We want an AC servo motor in the 80 mm frame, with a holding brake and an absolute encoder, to sell through our webshop to people who build robot axes and small machines. It needs 2.9 Nm at 3,000 rpm (910 W) and 9.9 Nm peak from a drive with a 680 V DC link. The brake must hold 7 Nm with the power off, and position has to survive a power cut over at least 1,000 turns. The shaft end takes 620 N sideways at its middle and 120 N along its axis. I want 20,000 hours from the bearings at rated speed and full side load, in 40 °C air, sealed to IP65.

It has to drop onto existing gearboxes: spigot 70 h7, 3 mm high, four 6 mm holes on a 90 mm circle for M5 screws reached with a straight key from behind, and a plain 19 k6 shaft end, 35 mm long, with a hub shoulder level with the mounting face. Keep it under 5 kg, 240 mm behind the face and 90 mm above the shaft's axis. There is one cable, on an M23 x 1 thread. Half our returns are cables that point the wrong way or wires twisted off inside, so the outlet must turn by at least 270 degrees and never far enough to do harm. Motors ship singly by parcel, so the outlet will get knocks.

We expect 10,000 a year and need a factory cost under 250 euros. A mid-sized motor works will build it. Its presses make one part per stroke, and it has no equipment for forming paper insulation.

The designer's answer:

**What the shaft end asks of the bearings**

The side load decides the front bearing. The load acts 17.5 mm ahead of the mounting face, and the bearings are centred 17 and 167.5 mm behind it. The front one therefore carries 620 x 185 / 150.5 = 762 N. A 6004 (dynamic rating 9.95 kN) would last (9,950 / 762)³ x 10⁶ / 180,000 = 12,400 hours, which is too short. A 6204 (12.8 kN) gives 26,300 hours. It is 47 mm across and can't pass the stator's 44.6 mm bore, so it goes on after the rotor is inside.

The rear 6202 locates the shaft. The front bearing floats against a wave spring of 170 N cold and an estimated 155 N warm. That exceeds 120 N of pull plus 12 N of rotor weight, so the balls stay loaded. An O-ring keeps the floating ring from creeping round.

The C45 shaft sees its highest bending stress in the 19.6 mm relief under the front bearing's rear edge: 20.6 Nm / 739 mm³ = 28 MPa. Trebled for the sharp relief, 84 MPa stays well under the 250 MPa or so that C45 bears in reversed bending.

**Torque within 240 mm**

Ferrite magnets are cheap, but have about 0.4 T of remanence against 1.3 T for NdFeB. The 60 mm stack would have to grow to about 195 mm, and the motor to about 350 mm. NdFeB it is.

Twelve tooth coils face ten poles. Each coil has 96 turns of 0.5 mm wire. With two coils in series per path, a phase has 192 turns, and 2 x 192 x 0.933 x 0.9 T x 0.060 m x 0.0223 m = 0.43 Vs/rad, or about 0.92 Nm per ampere. Rated torque then needs 3.2 A and peak torque 10.8 A before losses and saturation. The winding is laid out for 4.3 A at standstill and 17.5 A for seconds.

Twelve slots and ten poles cog sixty times a turn, every 6 degrees. The rotor is split into three packs set 2 degrees apart, which spreads them over one period. Two pins through different pairs of holes set the packs, so one lamination serves all three.

The link lets the unloaded motor reach about 8,500 rpm. A 4 g magnet then pulls with 0.004 x 0.020 x 890² = 63 N, which puts about 20 MPa into the 0.25 mm glass band. The band clears the stator by 0.55 mm.

**680 V in a narrow slot**

With no paper forming at the works, each slot gets a PPSU profile 0.35 mm thick, cut to length. It stands 3 mm out of the stack at each end. After winding, a PPSU wedge slides in over its lips, overlapping 2.1 mm on each side. Separators lie in the six slots where two phases meet. Moulded PPS insulators carry the coil heads, and one moulding serves both ends.

Twenty-four coil ends joined by hand would cost too much labour. They are soldered to pins in a wiring ring, from which a moulded guard leads three phases and the sensor lead past the brake.

**A light body that keeps its grip**

The housing has a section of about 1,500 mm² and is 170 mm long: 0.7 kg in aluminium. In cast iron it would weigh 1.8 kg and bring the motor to about 5.2 kg, over the limit. Milled from a block it would start at 3 kg of metal, which the price won't bear. It is an extruded 6063 profile, bored from both ends. Recesses of R4.8 run along the corners and give the M5 heads and their key a straight way.

Aluminium outgrows steel when warm: 74 mm x 11 x 10⁻⁶ x 100 K = 0.08 mm, nearly all of the 0.09 mm shrink fit. So only the rear 40 mm of the stack is shrunk in. The front 18 mm is bonded with epoxy in a 0.1 mm gap, and a key backs up both.

**Brake, encoder and one cable that turns**

The bought permanent-magnet brake is screwed to the rear shield and keyed to the shaft. Its 0.2 mm gap is set with a feeler gauge while it lies open. The bought encoder counts 4,096 turns and sits behind the shield.

A straight receptacle on the cover would start 41.8 mm above the axis. That leaves 48 mm for receptacle, plug and cable bend, and a 12 mm cable bent at five diameters needs 60 mm alone. An angled receptacle tops out at 81.4 mm. It turns 310 degrees between stops, so the leads inside can't be wound up turn upon turn, and its shell is zinc because it takes the parcel's knocks.

The receptacle turns about an axis 195 mm behind the face. At 196.5 mm its contact sleeve would reach 241.1 mm when turned straight back, 1.1 mm too far. This far forward, its front screw holes end close to the cover's mouth, and a hole that broke through would let water in. A shield collar 2.5 mm thick would leave 0.5 mm of metal between them; the collar is 2 mm thick and leaves 1 mm.

**Joints that close on metal**

Flange and cover both seat metal on metal and leave 0.75 mm for a 1 mm FKM gasket. With ±0.05 on the gap and ±0.1 on the gasket, the squeeze is 0.25 mm and at worst 0.1 mm. A lip seal closes the shaft exit. It lies 1.5 mm behind the mounting face, so a hub pushed home turns clear of it.

**Making 10,000 a year**

Flange, shield and cover are die-cast in A380 with draft and ribs, then machined at seats, joints and holes. Stator sheets are stamped from 0.5 mm electrical steel, 1.2 million a year. The rotor's flux is steady, so its sheets can be 1 mm DC01, which halves the strokes on a press that makes one part at a time. The shaft is turned and ground between centres.

**Order of assembly and service**

1. Stack, insulate and wind the stator, solder the ring, and drop the stator into the heated housing.
2. Press the core on the shaft, bond and band the magnets, fit brake, rear bearing and shield, set the gap and balance.
3. Stand the rotor on a hollow anvil under the shaft's rear shoulder, guide the housing over it and screw the shield down.
4. Press on the front bearing by its inner ring. The force, several kilonewtons by estimate, runs through the shaft into the anvil and not through the rear bearing's balls.
5. Add flange, lip seal and encoder, plug in the leads, and close the cover.

The leads loop round the encoder, so the wired cover can be held aside. With it off, encoder and plugs can be reached. Brake and rear bearing need the press again.

**Check against the brief**

- 2.9 Nm at 3,000 rpm, 910 W, 9.9 Nm peak: to be tested. The current suffices on paper.
- 680 V link: insulation to be tested on every motor.
- 40 °C air: to be tested. The winding is estimated at 140 to 150 °C against 155 °C for class F, a thin margin. FR4 is commonly rated for about 130 °C, so the wiring ring needs a more heatproof laminate.
- Brake 7 Nm: equal to its rating, with no margin; to be tested on every motor. Its maker must confirm it for the running temperature.
- Position over 1,000 turns: met, 4,096. The encoder's own temperature is to be measured and held against its maker's limit, as its room may reach 110 to 120 °C.
- 620 N and 20,000 hours: fatigue life met by calculation, 26,300 hours at the front bearing; the grease's life at running temperature is to be tested. 120 N axial: met; a pull stays within the spring's preload. A steady push on top of the full side load is a weak spot: the rear 6202 (7.65 kN) then carries 0.56 x 142 + 1.6 x 275 = 520 N and lasts about 17,700 hours, too few: the 6202 must be one rated at 8 kN or more.
- IP65: to be tested. The 0.1 mm worst-case squeeze is the weak spot: if it leaks, the gasket needs a closer tolerance.
- Spigot, holes, key access, shaft end, M23 thread: met. The hub shoulder is level with the face but only 0.3 mm high, so it stops only hubs with a smaller bore chamfer. The buyer must be asked for his hubs' chamfers; larger ones need a separate shoulder ring, fitted after the front bearing and seal, which must pass over the shaft end.
- Under 5 kg: met, 4.12 kg. 240 mm behind the face: met, 216.5 mm with the outlet facing forward. With it turned straight back, its contact sleeve reaches 195 + 44.6 = 239.6 mm. About 7 degrees to either side of that, the sleeve's edge reaches 195 + √(44.6² + 5.6²) = 239.95 mm, which leaves only 0.05 mm for tolerances, a weak spot. They must be added up, and the swivel moved forward by what is lacking. 90 mm above the axis: met, 81.4 mm.
- Outlet turns 270 degrees, with stops: met, 310 degrees. Whether the leads bear the 270 degrees of twist to one side isn't shown; their slack must be worked out and the turning tested.
- Parcel knocks: to be tested in the packaging.
- 10,000 a year: not shown. Dies, moulds and profiles suit it, but 1.8 million lamination strokes and 120,000 coils a year must be set against the works' machine hours.
- 250 euros: not costed, which must be done before release. The extruded housing, cast ends, thick rotor sheets, shared insulators and gaskets, and wiring ring serve it.

design.py (build123d, millimetres) builds the pieces and their assembly, and ends with product, the parts list, where each made piece names the folder of its shop programs. Its other words: bodies: what moves as one, the first standing still; joins: how the copies of a body hold; joints: a tree, each at 0 in the pose drawn; holds_by: the pair that keeps a setting, or hand, or load; flexible: thin and springy; stops: copies that meet at the end of a range; cables: drawn only; order: each copy with the way it comes from, and how far; show: about six seconds of the product at work; stands: false if it is held, hung or bolted down; mounted: what a wall, door or bench holds; hosted: borne by the machine named in part_of; part_of: the larger machine; in_place: wound, tied or threaded where it sits; carries: the load of its use; yearly: how many are made in a year; spec: the ratings, loads, sizes and flows of such a product; drives: what moves each axis; tools: tool points with their payload. Part 1 of 3:

FILE: design.py
"""AC servo motor, 80 mm frame: ten poles, 2.9 Nm at 3,000 rpm, with holding brake, absolute encoder and one swivelling M23 connector.

Pieces of the motor are drawn about its axis: Z runs from the mounting face to the rear, Y is up.
Pieces of the connector are drawn about the swivel: Z is up from the motor's axis, X points to the rear.
"""

import functools
import math

from build123d import *


# Frame section: a crowned square with a recess behind each mounting hole
FRAME = 82
CROWN_R = 125
RECESS_R, RECESS_LEAN = 4.8, 10
EDGE_R = 0.6
LEAD_IN, DRILL_POINT = 0.5, 140
PITCH = {2.5: 0.45, 3: 0.5, 4: 0.7, 6: 1, 23: 1}
DRAFT, CORE_DRAFT, POCKET_DRAFT, CAST_R = 1, 3, 4, 0.8

# Front flange: spigot 70 h7 and four holes on a 90 circle, the usual face of an 80 mm servo
FLANGE_T, FLANGE_CORNER_R, FLANGE_DRAFT, FLANGE_EDGE = 10, 8, 1.5, 0.4
SPIGOT_D, SPIGOT_H = 70, 3
MOUNT_PCD, MOUNT_D = 90, 6
DISH_D, DISH_FLOOR = 62, 1.5  # dish and seal lie behind the shaft's shoulder, so that a hub turns clear of them
SEAL_D, SEAL_W = 30, 5  # lip seal 20 x 30 x 5
SEAL_WALL, SEAL_WALL_BORE = 1.5, 24
SEAL_END = DISH_FLOOR + SEAL_W
SPRING_SEAT, SPRING_ROOM = SEAL_END + SEAL_WALL, 2
BOSS_D, BOSS_END = 54, 24.5
CREEP_RING, CREEP_GROOVE, CREEP_RING_Z = (47, 1.5), (49.5, 2), 15  # an O-ring keeps the floating bearing from creeping round in its warm seat
REGISTER_D, REGISTER_BORE, REGISTER_END = 76, 69, 15  # its end seats on a shoulder in the housing
REGISTER_PLAY, EDGE_BREAK = 0.03, 0.3
FLANGE_WEB, FLANGE_RIBS, RIB_T, FLANGE_POCKET, FLANGE_POCKET_R = 4.5, 8, 2.5, (67.8, 56), 1.5
FLANGE_SEAT_D, FLANGE_SEAT_Z = 7.6, 4.5  # sunk screws in the mounting face
FLANGE_CORE_D, FLANGE_CORE_END = 7, 5.5  # cored hollows beside the mounting holes
FLANGE_SLOT_R, FLANGE_SLOT_W, FLANGE_SLOT_ARC, FLANGE_SLOT_END = 37.6, 3, 42, 5  # cored slots round the spigot

# Housing and its joints: both close metal on metal, to 0.75 +-0.05, on gaskets of 1 +-0.1 in 60 Shore A: a squeeze of 0.25, and 0.1 at the least
JOINT, GASKET_T, GASKET_BORE, GASKET_HOLE = 0.75, 1, 76, 4.2
HOUSING_START, HOUSING_END = FLANGE_T + JOINT, 180.5
EXTRUDED_BORE, STATOR_WAY = 73, 74.3
TIE_PCD, TIE_ANGLE = 84, 32
M4_CLEAR, M3_CLEAR = 4.5, 3.4
TIE_THREAD, TIE_HOLE = 11.5, 13.5
EAR_PCD, EAR_ANGLE = 80, 57.5
EAR_THREAD, EAR_HOLE = 8.5, 10
DOWEL_D, DOWEL_L, DOWEL_R, DOWEL_SEAT, DOWEL_SOCKET = 3, 8, 41, (2.99, 5), (3.1, 3)  # clocks the flange

# Stator: twelve teeth, each needle-wound with 96 turns of 0.5 wire (0.555 over the enamel): 23.2 of a coil side's 32.3 mm2, or 72 %.
# Two parallel paths give 56 V per 1,000 rpm and 2.7 ohm between lines
STATOR_D, STATOR_BORE, STATOR_SHRINK = 74, 44.6, 0.09
STATOR_BOND, STATOR_LEAD_IN = 18, 2  # the front of the stack is bonded in the housing's wider way, and holds when the warm housing outgrows the shrink fit
STATOR_KEY_ANGLE, STATOR_KEY_W, STATOR_KEY_R, STATOR_KEY_PLAY = 22, 3, 38.2, 0.2  # clocks the stator and backs up its grip
STACK_START, STACK, SHEET = 40, 60, 0.5
STACK_END, SHEETS = STACK_START + STACK, round(STACK / SHEET)
TEETH, TOOTH_W = 12, 5.2
SLOT_ANGLE = 360 / TEETH
TIP_BACK, SLOT_FLOOR, SLOT_MOUTH, SLOT_R = 23.4, 33, 2.2, 0.5
PEG_AT, PEG_HOLE, PEG_L = 34.9, 1.6, 2.5

# Insulation for the 680 V link: liner and wedge shut each slot, and no way over them from wire to iron is under 3 mm
LINER_T, LINER_R, LINER_LIP, LINER_PROUD = 0.35, 0.2, 5.3, 3
WEDGE_T, WEDGE_WING, WEDGE_PROUD = 0.35, 3.2, 6  # lip and wing end so far from the tooth's centre line
SEPARATOR_T, SEPARATOR_SPAN, SEPARATOR_PROUD = 0.25, (24.9, 33.6), 9  # in the six slots where two phases meet
NEEDLE_LANE, COIL_GAP, WIRE_D = 1.6, 0.05, 0.55
COIL_FACES = (TIP_BACK + LINER_T + WEDGE_T + COIL_GAP, SLOT_FLOOR - LINER_T - COIL_GAP)
SADDLE_R, SADDLE_WALL, CHEEK_DRAFT = 1.5, 1.3, 0.5
SADDLE_H = LINER_PROUD + SADDLE_R
INNER_CHEEK, OUTER_CHEEK, TERMINAL_BLOCK = (1.1, 9.4, 8), (1.4, 15.6, 9.5), (2.7, 8.6)  # thick, wide, high
TERMINAL_AT, TERMINAL_D, TERMINAL_L, TERMINAL_SEAT = (34.35, 3), 1, 8, (0.99, 3)
POST_D, POST_H = 2.2, 12
RING_D, RING_BORE, RING_T, RING_Z = 71.8, 45, 1.6, STACK_END + POST_H
RING_BACK = RING_Z + RING_T
TERMINAL_HOLE, PHASE_HOLE, PHASE_PAD_X, PHASE_PAD_PITCH = 1.2, 1.6, 27.5, 6.4
TAPE_T, TAPE_W = 0.25, 14  # between the terminals and the housing
SENSOR_R, SENSOR_ANGLE, SENSOR_HOLE = 30.5, 120, 2  # between two coils of one phase
SENSOR_L, SLEEVE_WALL, SENSOR_SLEEVE, SENSOR_SLEEVE_END = 12, 0.3, (3, NEEDLE_LANE, 20), STACK_END + 4

# Rotor: three staggered packs of ten crowned magnets
POLES, PACKS, STAGGER = 10, 3, 2
CORE_SHEET = 1  # steady flux allows thick sheets; the press cuts one piece a stroke, so they have a strip of their own
PACK, CORE_SHEETS = STACK / PACKS, round(STACK / CORE_SHEET)
CORE_D, CORE_BORE, CORE_PRESS = 37, 22, 0.08  # the punched bore is pressed over a straight knurl
CORE_HOLE_D, CORE_HOLE_PCD, PACK_PIN_D = 4.1, 29.5, 4
PIN_HOLE_SHIFTS = (STAGGER, 0, -STAGGER, 0, 0)  # of five pairs of holes; each pack hangs on two pins by another pair, which sets its stagger
LOCATOR_W, LOCATOR_H = 1, 0.8
MAGNET_T, MAGNET_EDGE, MAGNET_PLAY = 3, 1.2, 0.1
BAND_T, BAND_GRIP = 0.25, 0.04
DISC_D, DISC_T = 40, 4

# Bearings (bore, outside, width, inner ring's outside): 6204 floats in front, 6202 locates behind
FRONT_BEARING, REAR_BEARING = (20, 47, 14, 28.6), (15, 35, 11, 21.4)
FRONT_BEARING_Z, REAR_BEARING_Z = SPRING_SEAT + SPRING_ROOM, 162
FRONT_BEARING_END, REAR_BEARING_END = FRONT_BEARING_Z + FRONT_BEARING[2], REAR_BEARING_Z + REAR_BEARING[2]
BEARING_PRESS, BALL_SHARE = 0.01, 0.25
FRONT_SEAT_D, REAR_SEAT_D = FRONT_BEARING[1] + 0.02, REAR_BEARING[1] - 0.02  # H7 to float, N7 against creep
SHAFT_GROOVE = (14.3, 1.1)  # DIN 471 15 x 1
BORE_CLIP, BORE_GROOVE, CLIP_BEVEL = (36.4, 1.5), (37.4, 1.6), 15  # the bevelled ring wedges in its groove, and clamps the outer ring to its shoulder

# Shaft: end 19 k6 x 35
SHAFT_D, SHAFT_OUT = 19, 35
END_THREAD, END_HOLE = 16, 19  # M6 centre hole
SHOULDER_D, SEAL_LEAD_IN = 19.6, 15  # a hub seats here, level with the mounting face (IEC 60072-1); the lead-in for bearing and seal follows
COLLAR_D, COLLAR_END = 26, STACK_START - DISC_T
CORE_SEAT_END, WAIST_D = STACK_END + DISC_T + 2, 21.8
HUB_SEAT_D, HUB_Z, HUB_L, HUB_PLAY = 20, 121, 18, 0.01  # h6: the hub slides on its key to set the brake's gap
HUB_SHOULDER, HUB_SEAT_END = HUB_Z - 0.5, 147
NECK_D, STEP_Z, STEP_D = 19, 176.5, 10
STUB_D, STUB_Z, STUB_END, STUB_THREAD, STUB_HOLE = 6, 181.5, 190, 7, 8.5
RELIEF_W, RELIEF_DEPTH = 1.5, 0.2
KEY_W, KEY_L, KEY_DEPTH, KEY_Z = 6, 22, 3.5, 133.5  # DIN 6885 A 6 x 6 x 22 weighs what the hub's keyway lacks

# Permanent-magnet brake, 7 Nm
BRAKE_D, BRAKE_BORE, BRAKE_FACE, BRAKE_BACK, BRAKE_GAP = 60, 33, 133, 158, 0.2
BRAKE_PILOT_D, BRAKE_PILOT_H = 42, 2
BRAKE_PCD, BRAKE_ANGLES, BRAKE_THREAD = 50, (30, 150, 270), 9.5
BRAKE_COIL, BRAKE_MAGNET = (40, 53, 10), (36, 53, 3)
HUB_D, HUB_FLANGE_D, HUB_FLANGE_T = 31, 46, 2.5
HUB_SCREW_L, HUB_SCREW_Z, HUB_SCREW_ANGLES = 5, HUB_Z + 3, (210, 330)
ARMATURE_T, BRAKE_SPRING_T = 3, 0.5
ARMATURE_Z = BRAKE_FACE - BRAKE_GAP - ARMATURE_T

# Guard: a duct on the wiring ring that carries the stator's leads along the housing's wall, past the brake and through the shield
GUARD_ANGLE, GUARD_START, GUARD_END = 150, 126, HOUSING_END
GUARD_FLOOR, GUARD_TOP, GUARD_RIB, GUARD_LEAD_IN = (31.2, 32.3), 35, 1.3, 0.6
LANE_X, LANE_PITCH, LANE_PINCH, PINCHES = 33.4, 3.4, 0.25, 4
GUARD_FOOT, GUARD_PEG_D, GUARD_PEG_HOLE, GUARD_PEG_Y = (30, 8.8, 1.5), 2, 2.1, 3

# Rear shield
WEB_Z, WEB_BACK = 177, 180
RIM_Z, RIM_BORE = 174, 69
EAR_R, EAR_T, EAR_PLAY = 2.9, 2, 0.3  # ears and collar are thin, to keep the cover's mouth off the connector's front screw holes
EAR_BACK = HOUSING_END + EAR_T
SHIELD_COLLAR_D, SHIELD_BORE, SHIELD_RELIEF = 75.6, 23, (30, 1)
SHIELD_HUB_D, SHIELD_BOSS_D, SHIELD_RIBS, SHIELD_RIB_H = 43.5, 8, 6, 2.5
NOTCH_FLOOR, NOTCH_PLAY = 30.6, 0.7  # open at the rim, for the guard
WINDOW, WINDOW_R, WINDOW_AT, WINDOW_ANGLE = (10, 5), 0.8, 26.5, 210
BRAKE_WINDOW_SIZE, BRAKE_WINDOW_AT, BRAKE_WINDOW_ANGLE, WINDOW_PLAY = (7.4, 4.4), 25.6, 334, 0.1
EARTH_R, EARTH_ANGLE, EARTH_BOSS_END = 28, 300, 172.5

# Encoder, its plugs, the motor plug and the brake plug
ENCODER_D, ENCODER_L, ENCODER_FOOT, ENCODER_PILOT_H = 37, 18, 5, 1.5
ENCODER_PCD, ENCODER_NOTCH_D = 30, 6.4
ENCODER_HUB_D, ENCODER_HUB_END, ENCODER_DISC_D = 10, 196, 21
ENCODER_BACK, ENCODER_BOARD_T = WEB_BACK + ENCODER_L, 1.6
HEADER_R, HEADER_H, DATA_ANGLE, SENSOR_PLUG_ANGLE, DATA_PLUG, SENSOR_PLUG, PLUG_H = 11, 2, 330, 90, (9, 3.6), (4, 2.6), 6
SOCKET_SPAN, SOCKET_T, SOCKET_H, SOCKET_Z, POLE_PITCH = (-6, 14), 9, 22, 183.5, 7.62
MOTOR_PLUG_L, PLUG_NOSE, PLUG_NOSE_L, BARB = 8, (SOCKET_T - 2.4, SOCKET_H - 2.4), 8, 0.6
BRAKE_SOCKET_Z, BRAKE_SOCKET_END, BRAKE_PLUG_END, BRAKE_NOSE, BRAKE_PITCH = 172, 182.5, 186, (5.4, 2.6, 4), 3
ARM_T, ARM_W, ARM_SLIT, MOTOR_ARM_ROOM, BRAKE_ARM_ROOM, BRAKE_ARM_ROOT = 0.6, 2, 0.4, 1, 0.4, 173.5  # the sockets' snap arms and the room behind them
LUG_T, LUG_L, LUG_TURN, WASHER_T = 0.8, 14, 4, 0.5

# Rear cover
COVER_START, COVER_CONE_Z, COVER_END = HOUSING_END + JOINT, 214.8, 216.5
COVER_DRAFT, COVER_CONE, COVER_EDGE_R, COVER_BOSS_D, COVER_BOSS_R = 0.6, 15, 3, 55, 1.5
POCKET_Z, POCKET_END, POCKET_SLOPE, POCKET_BLEND, POCKET_R, SHOULDER_R = 208, 14.8, 10, 1.6, 1.2, 2.5
COVER_SEAT_Z, COVER_SEAT_D, COVER_HEAD = 205.8, 8.5, (8, 4.5)
COVER_WALL, COVER_FLOOR, COVER_BORE, COVER_CORE_DRAFT = 2.5, 3.2, 74, 1.8
COVER_MOUTH_D, COVER_MOUTH_END = SHIELD_COLLAR_D + 0.3, EAR_BACK  # it seats on the shield's collar
SWIVEL_Z, PAD_H, PAD_R, PAD_SLOPE, PAD_SUNK, PAD_BLEND = 195, 41.8, 3.4, 20, 4, 0.8  # turned straight back, the connector ends at 239.6
PAD_L, PAD_W, PAD_BACK = 27, 26.6, 1.3  # the pad's middle lies behind the swivel, which keeps its skirt clear of the joint
PAD_HOLE_D, PAD_RIB_R, PAD_RIB_Y, PAD_THREAD, PAD_HOLE = 16, 3.5, 36.8, 6, 6.8
GROMMET_BORE, GROMMET_L, GROMMET_RIM, GROMMET_SEAT = 13.6, 6, (17.3, 1), 17.5
GROMMET_FLAT = 0.6  # the gate lies on a flat of the rim, so that its vestige of up to 0.5 stays clear of the seat

# Angled M23 x 1 hybrid receptacle; heights from the motor's axis
FOOT_W, FOOT_R, FOOT_TOP, FOOT_HOLES = 25.8, 3, 46.6, 20
CONE_D, CONE_TOP, THROAT_D, THROAT_TOP = 31, 49.2, 24, 52
STOP_ANGLE, STOP_W, STOP_R, STOP_TOP, FINGER_W = 65, 10, 15, 51.6, 40
SWIVEL_RANGE = (STOP_ANGLE + (STOP_W + FINGER_W) / 2 - 360, STOP_ANGLE - (STOP_W + FINGER_W) / 2)
PIVOT_D, PIVOT_BORE, PIVOT_TOP, PIVOT_PLAY, EYE_D, EYE_TOP = 19.5, 14.5, 59.5, 0.08, 22.6, 57
FOOT_RING, SWIVEL_RING, SWIVEL_RING_Z, CLIP_T = (18, 1.5), (17, 1.5), 54.5, 1
PLUG_AXIS, ELBOW_FLOOR, ELBOW_TOP, ELBOW_W, ELBOW_BACK = 67.5, 52.05, 81, 25.8, 14.5
COLUMN_D, COLUMN_TOP, SPINE_W, SPINE_BLEND, EAR_RISE = 26, 74.6, 20, 3, 2.5
SEAM, SEAM_FRONT, SEAM_BEND, SEAM_KNEE, SEAM_BACK, SEAM_SPINE = 0.15, -4.8, 64.5, 2, 7.6, 12.4
CAP_GLAND, CAP_GASKET_T, CAP_GASKET_REACH, CAP_GASKET_FLOOR, CAP_PAD_D = 0.6, 0.75, 12, 54.5, 4.2  # the gasket behind the seam
# Sections of the elbow: place, underside, radius of the upper corners, radius of the lower corners
ELBOW_ROWS = ((-23.6, 54.4, 12.7, 12.7), (-22, 52.1, 10.6, 12.7), (-20, 50.6, 8, 12.6), (-17, 49.7, 5.4, 12.2),
              (-13.5, 49.6, 3.9, 11), (-9, 49.8, 3, 8.6), (-4.5, 50.2, 2.7, 6.6), (0, 50.4, 2.6, 6))
NOSE = ELBOW_ROWS[0][0]
BARREL_FRONT, BARREL_D, BARREL_BORE = -40, 21.4, 19.4
THREAD_D, THREAD_START, THREAD_TURNS, THREAD_FLATS = 23, -34.4, 6, 21.5
BARREL_RING, BARREL_RING_X = (20.4, 1.9), -25.1
CAP_SCREW_AT, CAP_SEAT_D, CAP_SEAT_Z = (5.3, 9.4), 6, 78
SLEEVE_FRONT, SLEEVE_D, SLEEVE_DROP = -44.6, 11.2, 4
INSERT_FRONT, INSERT_BACK = -29, -19
# Contacts (diameter, length, circle radius, angle of each); 5 to 10 stand in the sleeve, and the earth leads the others
POWER_PINS, EARTH_PIN = (2, 9, 6.6, {"A": 90, "B": 55, "C": 20, "D": 160}), (2, 10.5, 6.6, {"PE": 125})
SIGNAL_PINS, DATA_PINS = (1, 8, 8, {"1": -2, "2": -20, "3": 182, "4": 200}), (0.6, 13, 3, {str(5 + k): 60 * k for k in range(6)})

ABOVE = (Align.CENTER, Align.CENTER, Align.MIN)
BELOW = (Align.CENTER, Align.CENTER, Align.MAX)


def tan(degrees):
    return math.tan(math.radians(degrees))


def polar(radius, degrees):
    return radius * math.cos(math.radians(degrees)), radius * math.sin(math.radians(degrees))


def turned(x, y, degrees):
    return polar(math.hypot(x, y), math.degrees(math.atan2(y, x)) + degrees)


def four(pcd, degrees):
    """Four places on a circle, mirrored about both axes."""
    return [polar(pcd / 2, a) for a in (degrees, 180 - degrees, 180 + degrees, -degrees)]


MOUNT_HOLES, TIE_HOLES, EAR_HOLES = four(MOUNT_PCD, 45), four(TIE_PCD, TIE_ANGLE), four(EAR_PCD, EAR_ANGLE)
DOWEL_AT = polar(DOWEL_R, EAR_ANGLE)
BRAKE_HOLES = [polar(BRAKE_PCD / 2, a) for a in BRAKE_ANGLES]
ENCODER_HOLES = [polar(ENCODER_PCD / 2, a) for a in BRAKE_ANGLES]
EARTH_AT = polar(EARTH_R, EARTH_ANGLE)
MOTOR_WINDOW, BRAKE_WINDOW = [Location((*polar(r, a), 0), a - 90) for r, a in ((WINDOW_AT, WINDOW_ANGLE), (BRAKE_WINDOW_AT, BRAKE_WINDOW_ANGLE))]
FOOT_SCREWS = four(FOOT_HOLES * math.sqrt(2), 45)
CAP_SCREWS = [(CAP_SCREW_AT[0], side * CAP_SCREW_AT[1]) for side in (-1, 1)]
TOOTH_ANGLES = [SLOT_ANGLE * (k - 0.5) for k in range(TEETH)]
SLOT_ANGLES = [SLOT_ANGLE * k for k in range(TEETH)]
TERMINALS = [(TERMINAL_AT[0], side * TERMINAL_AT[1]) for side in (-1, 1)]
LANES = {name: (k - 2) * LANE_PITCH for k, name in enumerate(("sensor", "W", "U", "V"))}
PHASE_PADS = {name: turned(PHASE_PAD_X, LANES[name] / LANE_PITCH * PHASE_PAD_PITCH, GUARD_ANGLE) for name in "UVW"}
GUARD_PEGS = [(GUARD_FLOOR[1], side * GUARD_PEG_Y) for side in (-1, 1)]
GUARD_W, GUARD_MIDDLE = len(LANES) * LANE_PITCH + GUARD_RIB, sum(LANES.values()) / len(LANES)
CORE_HOLES = [polar(CORE_HOLE_PCD / 2, k * 360 / POLES + shift) for k, shift in enumerate(2 * PIN_HOLE_SHIFTS)]
HUB_SCREWS = [Plane((*polar(HUB_SEAT_D / 2, a), HUB_SCREW_Z), (0, 0, 1), (*polar(1, a), 0)) for a in HUB_SCREW_ANGLES]
PAD = Plane((0, PAD_H, SWIVEL_Z), (0, 0, 1), (0, 1, 0))


def level(z):
    return Plane.XY.offset(z)


def chamfered(corners):
    """Corners (a, b), or (a, b, chamfer), as plain points."""
    points = []
    for k, (a, b, *cut) in enumerate(corners):
        if not cut:
            points.append((a, b))
            continue
        for other in (corners[k - 1], corners[(k + 1) % len(corners)]):
            share = cut[0] / math.dist((a, b), other[:2])
            points.append((a + (other[0] - a) * share, b + (other[1] - b) * share))
    return points


def chamfered_d(corners):
    """Corners (diameter, z, chamfer) as plain points (diameter, z)."""
    return [(2 * r, z) for r, z in chamfered([(d / 2, *rest) for d, *rest in corners])]


def half_section(corners, plane=Plane.XZ):
    """A sketch to revolve, from corners (diameter, z) or (diameter, z, chamfer)."""
    with BuildSketch(plane) as sketch:
        with BuildLine():
            Polyline([(d / 2, z) for d, z in chamfered_d(corners)], close=True)
        make_face()
    return sketch.sketch


def rounded_outline(corners, plane=Plane.XY):
    """A sketch from corners (x, y) or (x, y, radius)."""
    with BuildSketch(plane) as sketch:
        with BuildLine():
            Polyline([c[:2] for c in corners], close=True)
        make_face()
        for x, y, radius in (c for c in corners if len(c) > 2):
            fillet(sketch.vertices().sort_by_distance((x, y, 0))[0], radius)
    return sketch.sketch


def sector(radius, middle, width, z):
    with BuildSketch(level(z)) as sketch:
        Circle(radius)
        Polygon((0, 0), polar(2 * radius, middle - width / 2), polar(2 * radius, middle + width / 2), align=None, mode=Mode.INTERSECT)
    return sketch.sketch


def blind_hole(d, depth, core, core_depth):
    """A tapped or reamed hole from z = 0 downward, over its drilled core."""
    with BuildPart() as hole:
        revolve(half_section([(0, 0), (d, 0), (d, -depth), (core, -depth), (core, -core_depth), (0, -core_depth - core / 2 / tan(DRILL_POINT / 2))]), Axis.Z)
    return hole.part


def tapped(d, depth, core_depth):
    return blind_hole(d, depth, d - PITCH[d], core_depth)


# ---------------------------------------------------------------- frame

def crowned_square():
    with BuildSketch() as sketch:
        Rectangle(2 * FRAME, 2 * FRAME)
        for angle in range(0, 360, 90):
            with Locations(Location((*polar(FRAME / 2 - CROWN_R, angle), 0), angle + 180)):
                Circle(CROWN_R, mode=Mode.INTERSECT)
    return sketch.sketch


RECESS_APEX = polar(MOUNT_PCD / 2 - RECESS_R / math.sin(math.radians(45 + RECESS_LEAN)), 45)[0]


def corner_recesses():
    """Room for the mounting screws and their key, along the whole body."""
    far = FRAME / 2 + RECESS_R
    mouth = RECESS_APEX - (far - RECESS_APEX) * tan(RECESS_LEAN)
    recess = rounded_outline([(RECESS_APEX, RECESS_APEX, RECESS_R), (far, mouth), (far, far), (mouth, far)])
    with BuildSketch() as sketch:
        with PolarLocations(0, 4):
            add(recess)
    return sketch.sketch


@functools.cache
def frame_section():
    with BuildSketch() as sketch:
        add(crowned_square())
        add(corner_recesses(), mode=Mode.SUBTRACT)
        fillet([v for v in sketch.vertices() if math.hypot(v.X, v.Y) > MOUNT_PCD / 2], EDGE_R)
    return sketch.sketch


# Turned faces of the flange, from the spigot through the bores to the register
FLANGE_FRONT = [(SPIGOT_D, 0), (SPIGOT_D, -SPIGOT_H, LEAD_IN), (DISH_D + 2, -SPIGOT_H)]
FLANGE_SEAL_BORE = [(DISH_D, DISH_FLOOR), (SEAL_D, DISH_FLOOR, LEAD_IN), (SEAL_D, SEAL_END), (SEAL_WALL_BORE, SEAL_END)]
FLANGE_BEARING_BORE = [(BOSS_D, BOSS_END), (FRONT_SEAT_D, BOSS_END, LEAD_IN), (FRONT_SEAT_D, SPRING_SEAT), (SEAL_WALL_BORE, SPRING_SEAT)]
FLANGE_REGISTER = [(REGISTER_BORE, REGISTER_END), (REGISTER_D - REGISTER_PLAY, REGISTER_END, EDGE_BREAK), (REGISTER_D - REGISTER_PLAY, FLANGE_T)]
FLANGE_VALLEY = [(BOSS_D + 2 * (BOSS_END - FLANGE_T) * tan(CORE_DRAFT), FLANGE_T), (REGISTER_BORE - 2 * (REGISTER_END - FLANGE_T) * tan(POCKET_DRAFT), FLANGE_T)]
FLANGE_SECTION = [*FLANGE_FRONT, *FLANGE_SEAL_BORE, *FLANGE_BEARING_BORE[::-1], *FLANGE_VALLEY, *FLANGE_REGISTER]


def flange_pockets():
    """The cored pockets between the ribs that tie the bearing boss to the rim."""
    with BuildSketch(level(FLANGE_T)) as sketch:
        Circle(FLANGE_POCKET[0] / 2)
        Circle(FLANGE_POCKET[1] / 2, mode=Mode.SUBTRACT)
        with PolarLocations(REGISTER_BORE / 4, FLANGE_RIBS):
            Rectangle(REGISTER_BORE / 2, RIB_T, mode=Mode.SUBTRACT)
        fillet(sketch.vertices(), FLANGE_POCKET_R)
    return sketch.sketch


def flange_body(section=FLANGE_SECTION, stock=0):
    """The flange before it is drilled: a drafted plate, with stock on both faces, round the ribbed middle."""
    grown = stock * tan(FLANGE_DRAFT)
    with BuildPart() as flange:
        with BuildSketch(level(FLANGE_T + stock)):
            RectangleRounded(FRAME + 2 * grown, FRAME + 2 * grown, FLANGE_CORNER_R + grown)
        extrude(amount=-FLANGE_T - 2 * stock, taper=FLANGE_DRAFT)
        Hole((REGISTER_BORE + SPIGOT_D) / 4)
        revolve(half_section(section), Axis.Z)
        extrude(flange_pockets(), FLANGE_T - FLANGE_WEB, dir=(0, 0, -1), taper=POCKET_DRAFT, mode=Mode.SUBTRACT)
        with Locations(level(-stock)), Locations(*four(TIE_PCD, 90 - TIE_ANGLE)):
            Cone(FLANGE_CORE_D / 2 + stock * tan(POCKET_DRAFT), FLANGE_CORE_D / 2 - FLANGE_CORE_END * tan(POCKET_DRAFT), FLANGE_CORE_END + stock, align=ABOVE, mode=Mode.SUBTRACT)
        with BuildSketch(level(-stock)):
            with PolarLocations(0, 4):
                SlotArc(Edge.make_circle(FLANGE_SLOT_R, start_angle=-FLANGE_SLOT_ARC / 2, end_angle=FLANGE_SLOT_ARC / 2), FLANGE_SLOT_W + 2 * stock * tan(POCKET_DRAFT))
        extrude(amount=FLANGE_SLOT_END + stock, dir=(0, 0, 1), taper=POCKET_DRAFT, mode=Mode.SUBTRACT)
        fillet([e for z in (FLANGE_WEB, FLANGE_CORE_END) for e in flange.edges().filter_by_position(Axis.Z, z - 0.01, z + 0.01)
                if abs((e @ 0).Z - z) < 0.01 and math.hypot((e @ 0).X, (e @ 0).Y) > BOSS_D / 2], CAST_R)
    return flange.part


def make_front_flange():
    with BuildPart() as flange:
        add(flange_body())
        for z in (0, FLANGE_T):
            chamfer(flange.faces().filter_by(Axis.Z).filter_by_position(Axis.Z, z - 0.01, z + 0.01).sort_by(SortBy.AREA)[-1].outer_wire().edges(), FLANGE_EDGE)
        with Locations(level(CREEP_RING_Z)):
            Cylinder(CREEP_GROOVE[0] / 2, CREEP_GROOVE[1], mode=Mode.SUBTRACT)
        with Locations(*MOUNT_HOLES):
            Hole(MOUNT_D / 2)
        with Locations(*TIE_HOLES):
            Hole(M4_CLEAR / 2)
            Cylinder(FLANGE_SEAT_D / 2, FLANGE_SEAT_Z, align=ABOVE, mode=Mode.SUBTRACT)
        with Locations((*DOWEL_AT, FLANGE_T)):
            Hole(DOWEL_SOCKET[0] / 2, DOWEL_SOCKET[1])
    return flange.part


# Bores of the housing, each from its mouth: the stator is shrunk in against the shoulder, and bonded in front
HOUSING_FRONT_BORE = [(REGISTER_D + 2, HOUSING_START), (REGISTER_D, HOUSING_START, EDGE_BREAK), (REGISTER_D, REGISTER_END), (STATOR_WAY, REGISTER_END),
                      (STATOR_WAY, STACK_START + STATOR_BOND), (STATOR_D, STACK_START + STATOR_BOND + STATOR_LEAD_IN), (STATOR_D, STACK_END), (EXTRUDED_BORE - 1, STACK_END)]
HOUSING_REAR_BORE = [(STATOR_D + 2, HOUSING_END), (STATOR_D, HOUSING_END, EDGE_BREAK), (STATOR_D, RIM_Z - 1), (EXTRUDED_BORE - 1, RIM_Z - 1)]


def keyed_circle(d, grown=0):
    """A circle with the stator's key; grown, with its keyway."""
    with BuildSketch() as sketch:
        Circle(d / 2)
        with PolarLocations(STATOR_KEY_R + grown, 1, STATOR_KEY_ANGLE):
            RectangleRounded(2 * STATOR_KEY_W, STATOR_KEY_W + 2 * grown, SLOT_R + grown, align=(Align.MAX, Align.CENTER))
    return sketch.sketch


def make_housing():
    with BuildPart() as housing:
        with BuildSketch(level(HOUSING_START)):
            add(frame_section())
            add(keyed_circle(EXTRUDED_BORE, STATOR_KEY_PLAY), mode=Mode.SUBTRACT)
        extrude(amount=HOUSING_END - HOUSING_START)
        for bore in (HOUSING_FRONT_BORE, HOUSING_REAR_BORE):
            revolve(half_section([(0, bore[0][1]), *chamfered_d(bore)[1:], (0, bore[-1][1])]), Axis.Z, mode=Mode.SUBTRACT)
        for end in (Plane((0, 0, HOUSING_START), (1, 0, 0), (0, 0, -1)), level(HOUSING_END)):
            with Locations(end), Locations(*TIE_HOLES):
                add(tapped(4, TIE_THREAD, TIE_HOLE), mode=Mode.SUBTRACT)
        with Locations(level(HOUSING_END)), Locations(*EAR_HOLES):
            add(tapped(3, EAR_THREAD, EAR_HOLE), mode=Mode.SUBTRACT)
        with Locations(Location((*DOWEL_AT, HOUSING_START), (180, 0, 0))):
            add(blind_hole(DOWEL_SEAT[0], DOWEL_SEAT[1], DOWEL_SEAT[0] - 0.19, DOWEL_SEAT[1] + 1), mode=Mode.SUBTRACT)
    return housing.part


def eared_circle(d, ear_r, corner_r):
    """A circle with the shield's four ears."""
    with BuildSketch() as sketch:
        Circle(d / 2)
        for x, y in EAR_HOLES:
            with Locations(Location((x, y, 0), math.degrees(math.atan2(y, x)))), Locations((-ear_r, 0)):
                SlotCenterToCenter(2 * ear_r, 2 * ear_r)
        fillet([v for v in sketch.vertices() if abs(math.hypot(v.X, v.Y) - d / 2) < 0.01 and abs(v.Y) > 1], corner_r)
    return sketch.sketch


def make_gasket():
    with BuildPart() as gasket:
        with BuildSketch():
            add(frame_section())
            add(eared_circle(GASKET_BORE, EAR_R + EAR_PLAY, 1), mode=Mode.SUBTRACT)
            with Locations(*TIE_HOLES):
                Circle(GASKET_HOLE / 2, mode=Mode.SUBTRACT)
        extrude(amount=GASKET_T)
    return gasket.part


SHIELD_NOSE = BRAKE_BACK - BRAKE_PILOT_H
# Turned faces of the shield
SHIELD_PILOT = [(REAR_SEAT_D, SHIELD_NOSE), (BRAKE_PILOT_D - 0.04, SHIELD_NOSE, LEAD_IN), (BRAKE_PILOT_D - 0.04, BRAKE_BACK)]
SHIELD_REGISTER = [(RIM_BORE, RIM_Z), (STATOR_D - REGISTER_PLAY, RIM_Z, LEAD_IN), (STATOR_D - REGISTER_PLAY, HOUSING_END)]
SHIELD_BEARING_BORE = [(BRAKE_PILOT_D, SHIELD_NOSE), (REAR_SEAT_D, SHIELD_NOSE, LEAD_IN), (REAR_SEAT_D, REAR_BEARING_END), (SHIELD_RELIEF[0], REAR_BEARING_END),
                       (SHIELD_RELIEF[0], REAR_BEARING_END + SHIELD_RELIEF[1]), (SHIELD_BORE, REAR_BEARING_END + SHIELD_RELIEF[1]), (SHIELD_BORE, WEB_BACK)]
SHIELD_ENCODER_SEAT = [(BRAKE_PILOT_D, WEB_BACK + ENCODER_PILOT_H), (ENCODER_D + 0.04, WEB_BACK + ENCODER_PILOT_H, 0.3), (ENCODER_D + 0.04, WEB_BACK), (SHIELD_BORE, WEB_BACK)]
SHIELD_BACK = [(BRAKE_PILOT_D + 0.4, WEB_BACK), (RIM_BORE, WEB_BACK), (RIM_BORE, HOUSING_END)]
SHIELD_FRONT = [(RIM_BORE - 0.6, WEB_Z), (SHIELD_HUB_D + 2 * (WEB_Z - BRAKE_BACK) * tan(FLANGE_DRAFT), WEB_Z), (SHIELD_HUB_D, BRAKE_BACK)]
SHIELD_SECTION = [*SHIELD_BEARING_BORE[1:], *SHIELD_ENCODER_SEAT[2::-1], *SHIELD_BACK, *SHIELD_REGISTER[::-1], *SHIELD_FRONT, *SHIELD_PILOT[:0:-1]]


def shield_body(section=SHIELD_SECTION, stock=0):
    """The rear shield before it is grooved and drilled, with stock on both faces of its collar and on its bosses."""
    with BuildPart() as shield:
        revolve(half_section(section), Axis.Z)
        fillet([e for e in shield.edges().filter_by(GeomType.CIRCLE) if abs(e.center().Z - WEB_Z) < 0.01], CAST_R)
        # The collar pilots and seats the cover; its ears are screwed to the housing and clock the cover
        with BuildSketch(level(HOUSING_END - stock)):
            add(eared_circle(SHIELD_COLLAR_D, EAR_R, 1))
            Circle(RIM_BORE / 2, mode=Mode.SUBTRACT)
        extrude(amount=EAR_T + 2 * stock, taper=DRAFT)
        with BuildSketch(level(BRAKE_BACK - stock)):
            with PolarLocations(BRAKE_PCD / 2, len(BRAKE_ANGLES), BRAKE_ANGLES[0]):
                Circle(SHIELD_BOSS_D / 2 - 0.2)
                Rectangle((BRAKE_PCD - BRAKE_PILOT_D) / 2 + 1, SHIELD_BOSS_D - 1.5, align=(Align.MAX, Align.CENTER))
        extrude(amount=WEB_Z - BRAKE_BACK + stock + 1, taper=-FLANGE_DRAFT)
        with BuildSketch(level(WEB_Z)):
            with PolarLocations((SHIELD_HUB_D + RIM_BORE) / 4, SHIELD_RIBS):
                Rectangle((RIM_BORE - SHIELD_HUB_D) / 2 + 2, RIB_T)
        extrude(amount=-SHIELD_RIB_H)
        with BuildSketch(level(EARTH_BOSS_END)), Locations(EARTH_AT):
            Circle(SHIELD_BOSS_D / 2)
        extrude(amount=WEB_Z - EARTH_BOSS_END, taper=-FLANGE_DRAFT)
        with BuildSketch(level(WEB_Z)):
            with Locations(MOTOR_WINDOW):
                RectangleRounded(*WINDOW, WINDOW_R)
            with Locations(BRAKE_WINDOW):
                RectangleRounded(*BRAKE_WINDOW_SIZE, WINDOW_R)
        extrude(amount=WEB_BACK - WEB_Z, both=True, mode=Mode.SUBTRACT)
        with BuildSketch(level(WEB_BACK)), Locations(Rot(Z=GUARD_ANGLE)), Locations((NOTCH_FLOOR, GUARD_MIDDLE)):
            RectangleRounded(GUARD_W, GUARD_W + 2 * NOTCH_PLAY, WINDOW_R, align=(Align.MIN, Align.CENTER))
        extrude(amount=WEB_BACK - RIM_Z + 1, both=True, taper=-CORE_DRAFT, mode=Mode.SUBTRACT)
    return shield.part


def bevelled(d, back):
    """The section of the bevelled ring or of its groove, out to a diameter."""
    front = REAR_BEARING_Z - BORE_CLIP[1]
    return [(0, front), (REAR_SEAT_D, front), (d, front + (d - REAR_SEAT_D) / 2 * tan(CLIP_BEVEL)), (d, front + back), (0, front + back)]


def make_rear_shield():
    with BuildPart() as shield:
        add(shield_body())
        revolve(half_section(bevelled(*BORE_GROOVE)), Axis.Z, mode=Mode.SUBTRACT)
        with Locations(level(EAR_BACK)):
            with Locations(*EAR_HOLES):
                Hole(M3_CLEAR / 2, EAR_T)
            with Locations(*BRAKE_HOLES):
                Hole(M4_CLEAR / 2, EAR_BACK - BRAKE_BACK)
            with Locations(*ENCODER_HOLES):
                Hole(1.5, EAR_BACK - REAR_BEARING_END)
            with Locations(EARTH_AT):
                Hole(2, EAR_BACK - EARTH_BOSS_END)
    return shield.part


def cone_z(d):
    """Where the cover's coned back lies at a diameter."""
    return COVER_CONE_Z - (d - COVER_BOSS_D) / 2 * tan(COVER_CONE)


def pocket_bulges(wall):
    """What the screws' pockets take of the room inside the cover."""
    inner = lambda y: RECESS_APEX + (RECESS_APEX - y) * tan(RECESS_LEAN) - wall
    end, far = POCKET_END - wall, FRAME / 2 + RECESS_R
    with BuildSketch(level(POCKET_Z - wall)) as sketch:
        add(rounded_outline([(inner(end), end, POCKET_BLEND + wall), (far, end), (far, far), (inner(far), far)]))
        mirror(about=Plane.XZ)
        mirror(about=Plane.YZ)
    return sketch.sketch


def corner_channels():
    """The cover's corner recesses. Each turns round a shoulder at the back and runs on as the pocket for a screw; its blend narrows on the way."""
    outward, down = Vector(*polar(1, -RECESS_LEAN), -tan(POCKET_SLOPE)), Vector(*polar(1, RECESS_LEAN - 90))
    centre = Vector(RECESS_APEX, RECESS_APEX, POCKET_Z + (FRAME / 2 - RECESS_APEX) * tan(POCKET_SLOPE) - SHOULDER_R) + down * SHOULDER_R

    def section(turn):
        (c, s), reach = polar(1, turn), FRAME / 4
        up = Vector(0, 0, s) - down * c
        x, y = polar(reach, up.get_angle(outward))
        return rounded_outline([(0, 0, RECESS_R + (POCKET_BLEND - RECESS_R) * s), (reach, 0), (reach, y), (x, y)], Plane(centre + up * SHOULDER_R, up, up.cross(outward)))

    with BuildPart() as channel:
        extrude(section(0), COVER_END - COVER_START, dir=(0, 0, -1))
        loft([section(turn) for turn in range(0, 91, 18)])
        extrude(section(90), RECESS_APEX, dir=down)
        split(bisect_by=Plane((FRAME / 2, POCKET_END, POCKET_Z), z_dir=(tan(RECESS_LEAN), 1, tan(CORE_DRAFT))))
        fillet(channel.faces().sort_by(Axis.Y)[0].edges(), POCKET_R)
    drafted = channel.part.rotate(Axis((RECESS_APEX, RECESS_APEX, COVER_START), (1, -1, 0)), COVER_DRAFT / polar(1, 45 + RECESS_LEAN)[1])
    pair = [drafted, drafted.mirror(Plane.XZ)]
    return pair + [one.mirror(Plane.YZ) for one in pair]


def cover_skin(stock=0):
    """The outside of the rear cover, with stock on its joint and on its pad."""
    start = COVER_START - stock
    length = COVER_END - start
    with BuildPart() as skin:
        extrude(level(start) * crowned_square(), length, dir=(0, 0, 1), taper=COVER_DRAFT)
        revolve(half_section([(0, start), (2 * FRAME, start), (2 * FRAME, cone_z(2 * FRAME)), (COVER_BOSS_D, COVER_CONE_Z), (COVER_BOSS_D - 1, COVER_END), (0, COVER_END)]),
                Axis.Z, mode=Mode.INTERSECT)
        fillet([e for e in skin.edges() if COVER_SEAT_Z < (e @ 0.5).Z < cone_z(COVER_BORE)], COVER_EDGE_R)
        for z, radius in ((COVER_CONE_Z, COVER_BOSS_R), (COVER_END, EDGE_R)):
            fillet([e for e in skin.edges().filter_by(GeomType.CIRCLE) if abs(e.center().Z - z) < 0.01], radius)
        smooth, channels = skin.part.shell(), corner_channels()
        on = lambda shapes, edge: any(shape.distance_to(edge @ 0.5) < 0.01 for shape in shapes)
        rims = lambda shapes: [e for e in skin.edges() if (e @ 0.5).Z > start + 0.1 and on([smooth], e) and on(shapes, e)]
        add(channels, mode=Mode.SUBTRACT)
        fillet(rims(channels), EDGE_R)
        # Pad for the connector
        grown = PAD_SUNK * tan(PAD_SLOPE)
        with BuildSketch(PAD.offset(-PAD_SUNK)), Locations((PAD_BACK, 0)):
            RectangleRounded(PAD_L + 2 * grown, PAD_W + 2 * grown, PAD_R + grown)
        fillet(rims([extrude(amount=PAD_SUNK + stock, taper=PAD_SLOPE)]), PAD_BLEND)
    return skin.part


def cover_room(stock=0):
    """The cored room of the rear cover."""
    start, shoulder, floor = COVER_START - stock, cone_z(COVER_BORE) - COVER_WALL, COVER_END - COVER_FLOOR
    bore = lambda z: COVER_BORE - 2 * (z - COVER_START) * tan(COVER_CORE_DRAFT)
    with BuildPart() as room:
        revolve(half_section([(0, start), (bore(start), start), (bore(shoulder), shoulder, 1.5), (COVER_BOSS_D - 6, floor), (0, floor)]), Axis.Z)
        for bulge in pocket_bulges(COVER_WALL - 0.5).faces():
            extrude(bulge, COVER_END - POCKET_Z, dir=(0, 0, 1), taper=-POCKET_DRAFT, mode=Mode.SUBTRACT)
        # Two ribs take the foot's screws
        with Locations(level(start)), Locations(*[(side * (FOOT_HOLES / 2 + 0.5), PAD_RIB_Y) for side in (-1, 1)]):
            Cone(PAD_RIB_R, PAD_RIB_R + (COVER_END - start) * tan(COVER_CORE_DRAFT), COVER_END - start, align=ABOVE, mode=Mode.SUBTRACT)
        # Pockets over the shield's ears and screws
        for x, y in EAR_HOLES:
            with BuildSketch(level(start)):
                with Locations(Location((x, y, 0), math.degrees(math.atan2(y, x)))), Locations((-EAR_R, 0)):
                    SlotCenterToCenter(2 * EAR_R, 2 * (EAR_R + EAR_PLAY))
            extrude(amount=COVER_SEAT_Z - start, taper=COVER_CORE_DRAFT)
    return room.part


def make_rear_cover():
    with BuildPart() as cover:
        add(cover_skin())
        add(cover_room(), mode=Mode.SUBTRACT)
        with BuildSketch(level(COVER_START)):
            Circle(COVER_MOUTH_D / 2)
        extrude(amount=COVER_MOUTH_END - COVER_START, mode=Mode.SUBTRACT)
        with Locations(level(COVER_SEAT_Z)), Locations(*TIE_HOLES):
            Cylinder(COVER_SEAT_D / 2, COVER_END - COVER_SEAT_Z, align=ABOVE, mode=Mode.SUBTRACT)
            Hole(M4_CLEAR / 2, COVER_SEAT_Z - COVER_START)
        with Locations(PAD):
            CounterBoreHole(PAD_HOLE_D / 2, GROMMET_SEAT / 2, GROMMET_RIM[1], 2 * GROMMET_L)
            with Locations(*FOOT_SCREWS):
                add(tapped(3, PAD_THREAD, PAD_HOLE), mode=Mode.SUBTRACT)
    return cover.part


def make_lead_grommet():
    """It lines the way through the pad, and the connector's foot holds its rim down."""
    outside, (rim, rim_t), lean = PAD_HOLE_D - 0.1, GROMMET_RIM, 2 * GROMMET_L * tan(DRAFT)
    with BuildPart() as grommet:
        revolve(half_section([(GROMMET_BORE + lean, 0), (rim, 0), (rim, -rim_t), (outside, -rim_t), (outside - lean, -GROMMET_L, 0.3), (GROMMET_BORE, -GROMMET_L)]), Axis.Z)
        fillet(grommet.edges().filter_by(GeomType.CIRCLE).sort_by(SortBy.RADIUS)[0], LEAD_IN)
        split(bisect_by=Plane.YZ.offset(rim / 2 - GROMMET_FLAT), keep=Keep.BOTTOM)
    return grommet.part


# ---------------------------------------------------------------- stator

def beside_tooth(along, across, side):
    """A point measured along and across the tooth on one side of the slot that lies on X."""
    (c, s) = polar(1, SLOT_ANGLE / 2)
    return along * c + across * s, side * (along * s - across * c)


def slot_corners():
    """One slot, from its mouth round to its mouth."""
    tip = (TIP_BACK - SLOT_MOUTH / 2 * polar(1, SLOT_ANGLE / 2)[1]) / polar(1, SLOT_ANGLE / 2)[0]
    wall = lambda side: [(STATOR_BORE / 2 - 2, side * SLOT_MOUTH / 2), (tip, side * SLOT_MOUTH / 2),
                         (*beside_tooth(TIP_BACK, TOOTH_W / 2, side), SLOT_R), (*beside_tooth(SLOT_FLOOR, TOOTH_W / 2, side), SLOT_R)]
    return [*wall(-1), (SLOT_FLOOR / polar(1, SLOT_ANGLE / 2)[0], 0, SLOT_R), *wall(1)[::-1]]


def make_stator_lamination():
    slot = rounded_outline(slot_corners())
    with BuildPart() as lamination:
        with BuildSketch():
            add(keyed_circle(STATOR_D + STATOR_SHRINK))
            Circle(STATOR_BORE / 2, mode=Mode.SUBTRACT)
            with PolarLocations(0, TEETH):
                add(slot, mode=Mode.SUBTRACT)
            with PolarLocations(PEG_AT, TEETH, SLOT_ANGLE / 2):
                Circle(PEG_HOLE / 2, mode=Mode.SUBTRACT)
        extrude(amount=SHEET)
    return lamination.part


def liner_corners(inset):
    """The slot liner's line, so far inside the slot's wall."""
    wall = lambda side: [beside_tooth(TIP_BACK + inset, LINER_LIP, side),
                         beside_tooth(TIP_BACK + inset, TOOTH_W / 2 + inset, side), beside_tooth(SLOT_FLOOR - inset, TOOTH_W / 2 + inset, side)]
    return [*wall(-1), ((SLOT_FLOOR - inset) / polar(1, SLOT_ANGLE / 2)[0], 0), *wall(1)[::-1]]


def make_slot_liner():
    bent = lambda line, radius: [line[0], *((*p, radius) for p in line[1:-1]), line[-1]]
    with BuildPart() as liner:
        outline = rounded_outline(bent(liner_corners(0), LINER_R + LINER_T) + bent(liner_corners(LINER_T), LINER_R)[::-1])
        extrude(outline, STACK + 2 * LINER_PROUD, dir=(0, 0, 1))
    return liner.part

def make_slot_wedge():
    """It is pushed in after winding, between the liner's lips and the coils, and shuts the slot's mouth."""
    line = lambda along: [beside_tooth(along, WEDGE_WING, -1), (along / polar(1, SLOT_ANGLE / 2)[0], 0), beside_tooth(along, WEDGE_WING, 1)]
    with BuildPart() as wedge:
        extrude(rounded_outline(line(TIP_BACK + LINER_T) + line(TIP_BACK + LINER_T + WEDGE_T)[::-1]), STACK + 2 * WEDGE_PROUD, dir=(0, 0, 1))
    return wedge.part


def make_phase_separator():
    with BuildPart() as separator:
        with BuildSketch():
            RectangleRounded(SEPARATOR_SPAN[1] - SEPARATOR_SPAN[0], STACK + 2 * SEPARATOR_PROUD, 1)
        extrude(amount=SEPARATOR_T)
    return separator.part


def make_tooth_insulator():
    """It sits on the end of the tooth that lies on X, between the liners' ends, and carries the coil's head between two cheeks."""
    inner, outward = TIP_BACK - INNER_CHEEK[0], (Align.MIN, Align.CENTER)
    with BuildPart() as insulator:
        with BuildSketch(Plane.YZ.offset(TIP_BACK - 0.5)) as saddle:
            Rectangle(TOOTH_W, SADDLE_H, align=(Align.CENTER, Align.MIN))
            fillet(saddle.vertices().group_by(Axis.Y)[-1], SADDLE_R)
        extrude(amount=SLOT_FLOOR - TIP_BACK + 1)
        with BuildSketch(), Locations((COIL_FACES[0] + SADDLE_WALL / 2, 0)):
            RectangleRounded(SLOT_FLOOR - COIL_FACES[0] - SADDLE_WALL / 2, TOOTH_W - 2 * SADDLE_WALL, SLOT_R, align=outward)
        extrude(amount=SADDLE_H - SADDLE_WALL, taper=DRAFT, mode=Mode.SUBTRACT)
        # The inner cheek's thick middle holds the turns off the wedge's way
        with BuildSketch(), Locations((inner, 0)):
            Rectangle(*INNER_CHEEK[:2], align=outward)
            Rectangle(COIL_FACES[0] - inner, TOOTH_W - 2 * SLOT_R, align=outward)
        extrude(amount=INNER_CHEEK[2], taper=CHEEK_DRAFT)
        with BuildSketch() as cheek:
            with Locations((SLOT_FLOOR, 0)):
                Rectangle(*OUTER_CHEEK[:2], align=outward)
                Rectangle(*TERMINAL_BLOCK, align=outward)
            fillet(cheek.vertices().group_by(Axis.X)[-1], 1.2)
        extrude(amount=OUTER_CHEEK[2], taper=CHEEK_DRAFT)
        with Locations(level(OUTER_CHEEK[2])):
            with Locations(*TERMINALS):
                Hole(TERMINAL_SEAT[0] / 2, TERMINAL_SEAT[1])
            with Locations((TERMINAL_AT[0], 0)):
                Cone(POST_D / 2, POST_D / 2 - 0.1, POST_H - OUTER_CHEEK[2], align=ABOVE)
        with Locations((PEG_AT, 0, 0)):
            Cone(PEG_HOLE / 2 - 0.16, PEG_HOLE / 2 - 0.06, PEG_L, align=BELOW)
    return insulator.part


def make_terminal_pin():
    with BuildPart() as pin:
        revolve(half_section([(0, 0), (TERMINAL_D, 0, 0.2), (TERMINAL_D, TERMINAL_L, EDGE_BREAK), (0, TERMINAL_L)]), Axis.Z)
    return pin.part


def make_coil():
    """The winding on the tooth that lies on X, as thick as the needle's lane allows, with its two ends wrapped round their terminals."""
    width, length = TOOTH_W + 2 * LINER_T, STACK + 2 * SADDLE_H
    (c, s), wrap = polar(1, SLOT_ANGLE / 2), STACK + OUTER_CHEEK[2] + COIL_GAP
    faces = [Plane((x, 0, STACK / 2), (0, 1, 0), (1, 0, 0)) for x in COIL_FACES]
    ends = [(COIL_FACES[1] - WIRE_D, y) for _, y in TERMINALS]
    with BuildPart() as coil:
        for face, along in zip(faces, COIL_FACES):
            build = (along * s - NEEDLE_LANE / 2) / c - width / 2
            with BuildSketch(face):
                RectangleRounded(width + 2 * build, length + 2 * build, SADDLE_R + build)
        loft(ruled=True)
        with BuildSketch(faces[0]):
            RectangleRounded(width, length, SADDLE_R)
        extrude(amount=SLOT_FLOOR - TIP_BACK, mode=Mode.SUBTRACT)
        with Locations(level(wrap + WIRE_D)), Locations(*ends):
            Box(WIRE_D, WIRE_D, SADDLE_R + 2 * WIRE_D, align=BELOW)
        with BuildSketch(level(wrap)):
            with Locations(*ends):
                Rectangle(TERMINAL_AT[0] - ends[0][0], WIRE_D, align=(Align.MIN, Align.CENTER))
            with Locations(*TERMINALS):
                Circle(TERMINAL_D / 2 + WIRE_D)
                Circle(TERMINAL_D / 2 + 0.02, mode=Mode.SUBTRACT)
        extrude(amount=2 * WIRE_D)
    return coil.part


def make_wiring_ring():
    with BuildPart() as ring:
        with BuildSketch():
            Circle(RING_D / 2)
            Circle(RING_BORE / 2, mode=Mode.SUBTRACT)
            for places, d in (([turned(*p, a) for a in TOOTH_ANGLES for p in TERMINALS], TERMINAL_HOLE), (PHASE_PADS.values(), PHASE_HOLE),
                              ([turned(*p, GUARD_ANGLE) for p in GUARD_PEGS], GUARD_PEG_HOLE), ([polar(SENSOR_R, SENSOR_ANGLE)], SENSOR_HOLE)):
                with Locations(*places):
                    Circle(d / 2, mode=Mode.SUBTRACT)
        extrude(amount=RING_T)
    return ring.part


def make_insulating_tape():
    return ring(RING_D + 2 * TAPE_T, RING_D, TAPE_W)


def make_temperature_sensor():
    with BuildPart() as sensor:
        with BuildSketch(level(SLEEVE_WALL)):
            SlotOverall(*[size - 2 * SLEEVE_WALL for size in SENSOR_SLEEVE[:2]])
        extrude(amount=SENSOR_L)
    return sensor.part


def make_sensor_sleeve():
    """The sensor and the start of its double-insulated lead are potted in it: the safe barrier between winding and encoder."""
    with BuildPart() as sleeve:
        with BuildSketch():
            SlotOverall(*SENSOR_SLEEVE[:2])
        extrude(amount=SENSOR_SLEEVE[2])
        with BuildSketch(level(SLEEVE_WALL)):
            SlotOverall(*[size - 2 * SLEEVE_WALL for size in SENSOR_SLEEVE[:2]])
        extrude(amount=SENSOR_SLEEVE[2], mode=Mode.SUBTRACT)
    return sleeve.part


def make_lead_guard():
    """Drawn as if it lay on X. Four lanes, which the housing's wall closes, pinch the leads; two legs stand on a foot that is pegged to the wiring ring."""
    (floor, bed), (foot_x, foot_w, foot_t) = GUARD_FLOOR, GUARD_FOOT
    outward = (Align.MIN, Align.CENTER, Align.MIN)
    with BuildPart() as guard:
        with Locations((floor, GUARD_MIDDLE, GUARD_START)):
            Box(GUARD_TOP - floor, GUARD_W, GUARD_END - GUARD_START, align=outward)
        chamfer(guard.faces().sort_by(Axis.Z)[-1].edges().filter_by(Axis.Y).sort_by(Axis.X)[0], GUARD_LEAD_IN)
        # Each lane has its pinching ribs at the same places, on alternate sides
        with BuildSketch(Plane.YZ.offset(bed)):
            lane, span = LANE_PITCH - GUARD_RIB, GUARD_END - GUARD_START
            with Locations(*[(y, GUARD_START + span / 2) for y in LANES.values()]):
                Rectangle(lane, span + 2)
                with Locations(*[((-1) ** k * (lane / 2 + 0.75 - LANE_PINCH), ((k + 0.5) / PINCHES - 0.5) * span) for k in range(PINCHES)]):
                    Circle(0.75, mode=Mode.SUBTRACT)
        extrude(amount=GUARD_TOP - bed, mode=Mode.SUBTRACT)
        with Locations(*[(floor, side * LANE_PITCH / 2, RING_BACK) for side in (-1, 1)]):
            Box(GUARD_TOP - floor, GUARD_RIB, GUARD_START - RING_BACK, align=outward)
        with Locations((foot_x, 0, RING_BACK)):
            Box(GUARD_TOP - foot_x, foot_w, foot_t, align=outward)
        with Locations(level(RING_BACK)), Locations(*GUARD_PEGS):
            Cylinder(GUARD_PEG_D / 2, RING_T + LEAD_IN, align=BELOW)
        chamfer(guard.edges().group_by(Axis.Z)[0], EDGE_BREAK)
    return guard.part


# ---------------------------------------------------------------- rotor

# Seats of the shaft that are ground, and the one that is knurled: diameter, from, to
SHAFT_SEATS = [(SHAFT_D + 0.01, -SHAFT_OUT, 0), (FRONT_BEARING[0] + BEARING_PRESS, 0, FRONT_BEARING_END),
               (HUB_SEAT_D - HUB_PLAY, HUB_SHOULDER, HUB_SEAT_END), (REAR_BEARING[0] + BEARING_PRESS, REAR_BEARING_Z, STEP_Z), (STUB_D - 0.01, STUB_Z, STUB_END)]
CORE_SEAT = (CORE_BORE + CORE_PRESS, COLLAR_END, CORE_SEAT_END)
# Reliefs at their shoulders, and the circlip's groove: diameter, from, width
SHAFT_GROOVES = [*[(round(d - 2 * RELIEF_DEPTH, 1), end - RELIEF_W, RELIEF_W) for d, _, end in SHAFT_SEATS[:2]],
                 *[(round(d - 2 * RELIEF_DEPTH, 1), start, RELIEF_W) for d, start, _ in (CORE_SEAT, *SHAFT_SEATS[2:])], (SHAFT_GROOVE[0], REAR_BEARING_END, SHAFT_GROOVE[1])]


def shaft_outline(stock=0):
    """The shaft from its front face to its rear face, with so much on the diameter of each ground seat."""
    core, (end, front, hub, rear, stub) = CORE_SEAT, [(d + stock, start, stop) for d, start, stop in SHAFT_SEATS]
    lead_in = [(d, (d - SHOULDER_D) / 2 / tan(SEAL_LEAD_IN)) for d in (end[0], front[0])]
    return [(0, -SHAFT_OUT), (end[0], end[1], LEAD_IN + stock / 2), *lead_in, (front[0], front[2]),
            (COLLAR_D, FRONT_BEARING_END, 0.3), (COLLAR_D, COLLAR_END, 0.3), (core[0], core[1]), (core[0], core[2] - 1), (WAIST_D, core[2] - 0.5), (WAIST_D, HUB_SHOULDER),
            (hub[0], hub[1]), (hub[0], hub[2] - 1 - 2 * stock), (NECK_D, hub[2] + 1), (NECK_D, REAR_BEARING_Z, 0.3), (rear[0], rear[1]), (rear[0], rear[2], LEAD_IN + stock / 2),
            (STEP_D, STEP_Z), (STEP_D, STUB_Z, 0.3), (stub[0], stub[1]), (stub[0], stub[2], 0.3 + stock / 2), (0, STUB_END)]


def make_shaft():
    with BuildPart() as shaft:
        revolve(half_section(shaft_outline()), Axis.Z)
        for d, z, width in SHAFT_GROOVES:
            revolve(half_section([(d, z), (d + 3, z), (d + 3, z + width), (d, z + width)]), Axis.Z, mode=Mode.SUBTRACT)
        with BuildSketch(Plane((0, HUB_SEAT_D / 2 - KEY_DEPTH, KEY_Z), (0, 0, 1), (0, 1, 0))):
            SlotOverall(KEY_L, KEY_W)
        extrude(amount=KEY_W, mode=Mode.SUBTRACT)
        with Locations(Plane((0, 0, -SHAFT_OUT), (1, 0, 0), (0, 0, -1))):
            add(tapped(6, END_THREAD, END_HOLE), mode=Mode.SUBTRACT)
        with Locations(level(STUB_END)):
            add(tapped(3, STUB_THREAD, STUB_HOLE), mode=Mode.SUBTRACT)
    return shaft.part


def make_rotor_lamination():
    with BuildPart() as lamination:
        with BuildSketch():
            Circle(CORE_D / 2)
            with PolarLocations(CORE_D / 2, POLES, 180 / POLES):
                Rectangle(2 * LOCATOR_H, LOCATOR_W)
            Circle(CORE_BORE / 2, mode=Mode.SUBTRACT)
            with Locations(*CORE_HOLES):
                Circle(CORE_HOLE_D / 2, mode=Mode.SUBTRACT)
        extrude(amount=CORE_SHEET)
    return lamination.part
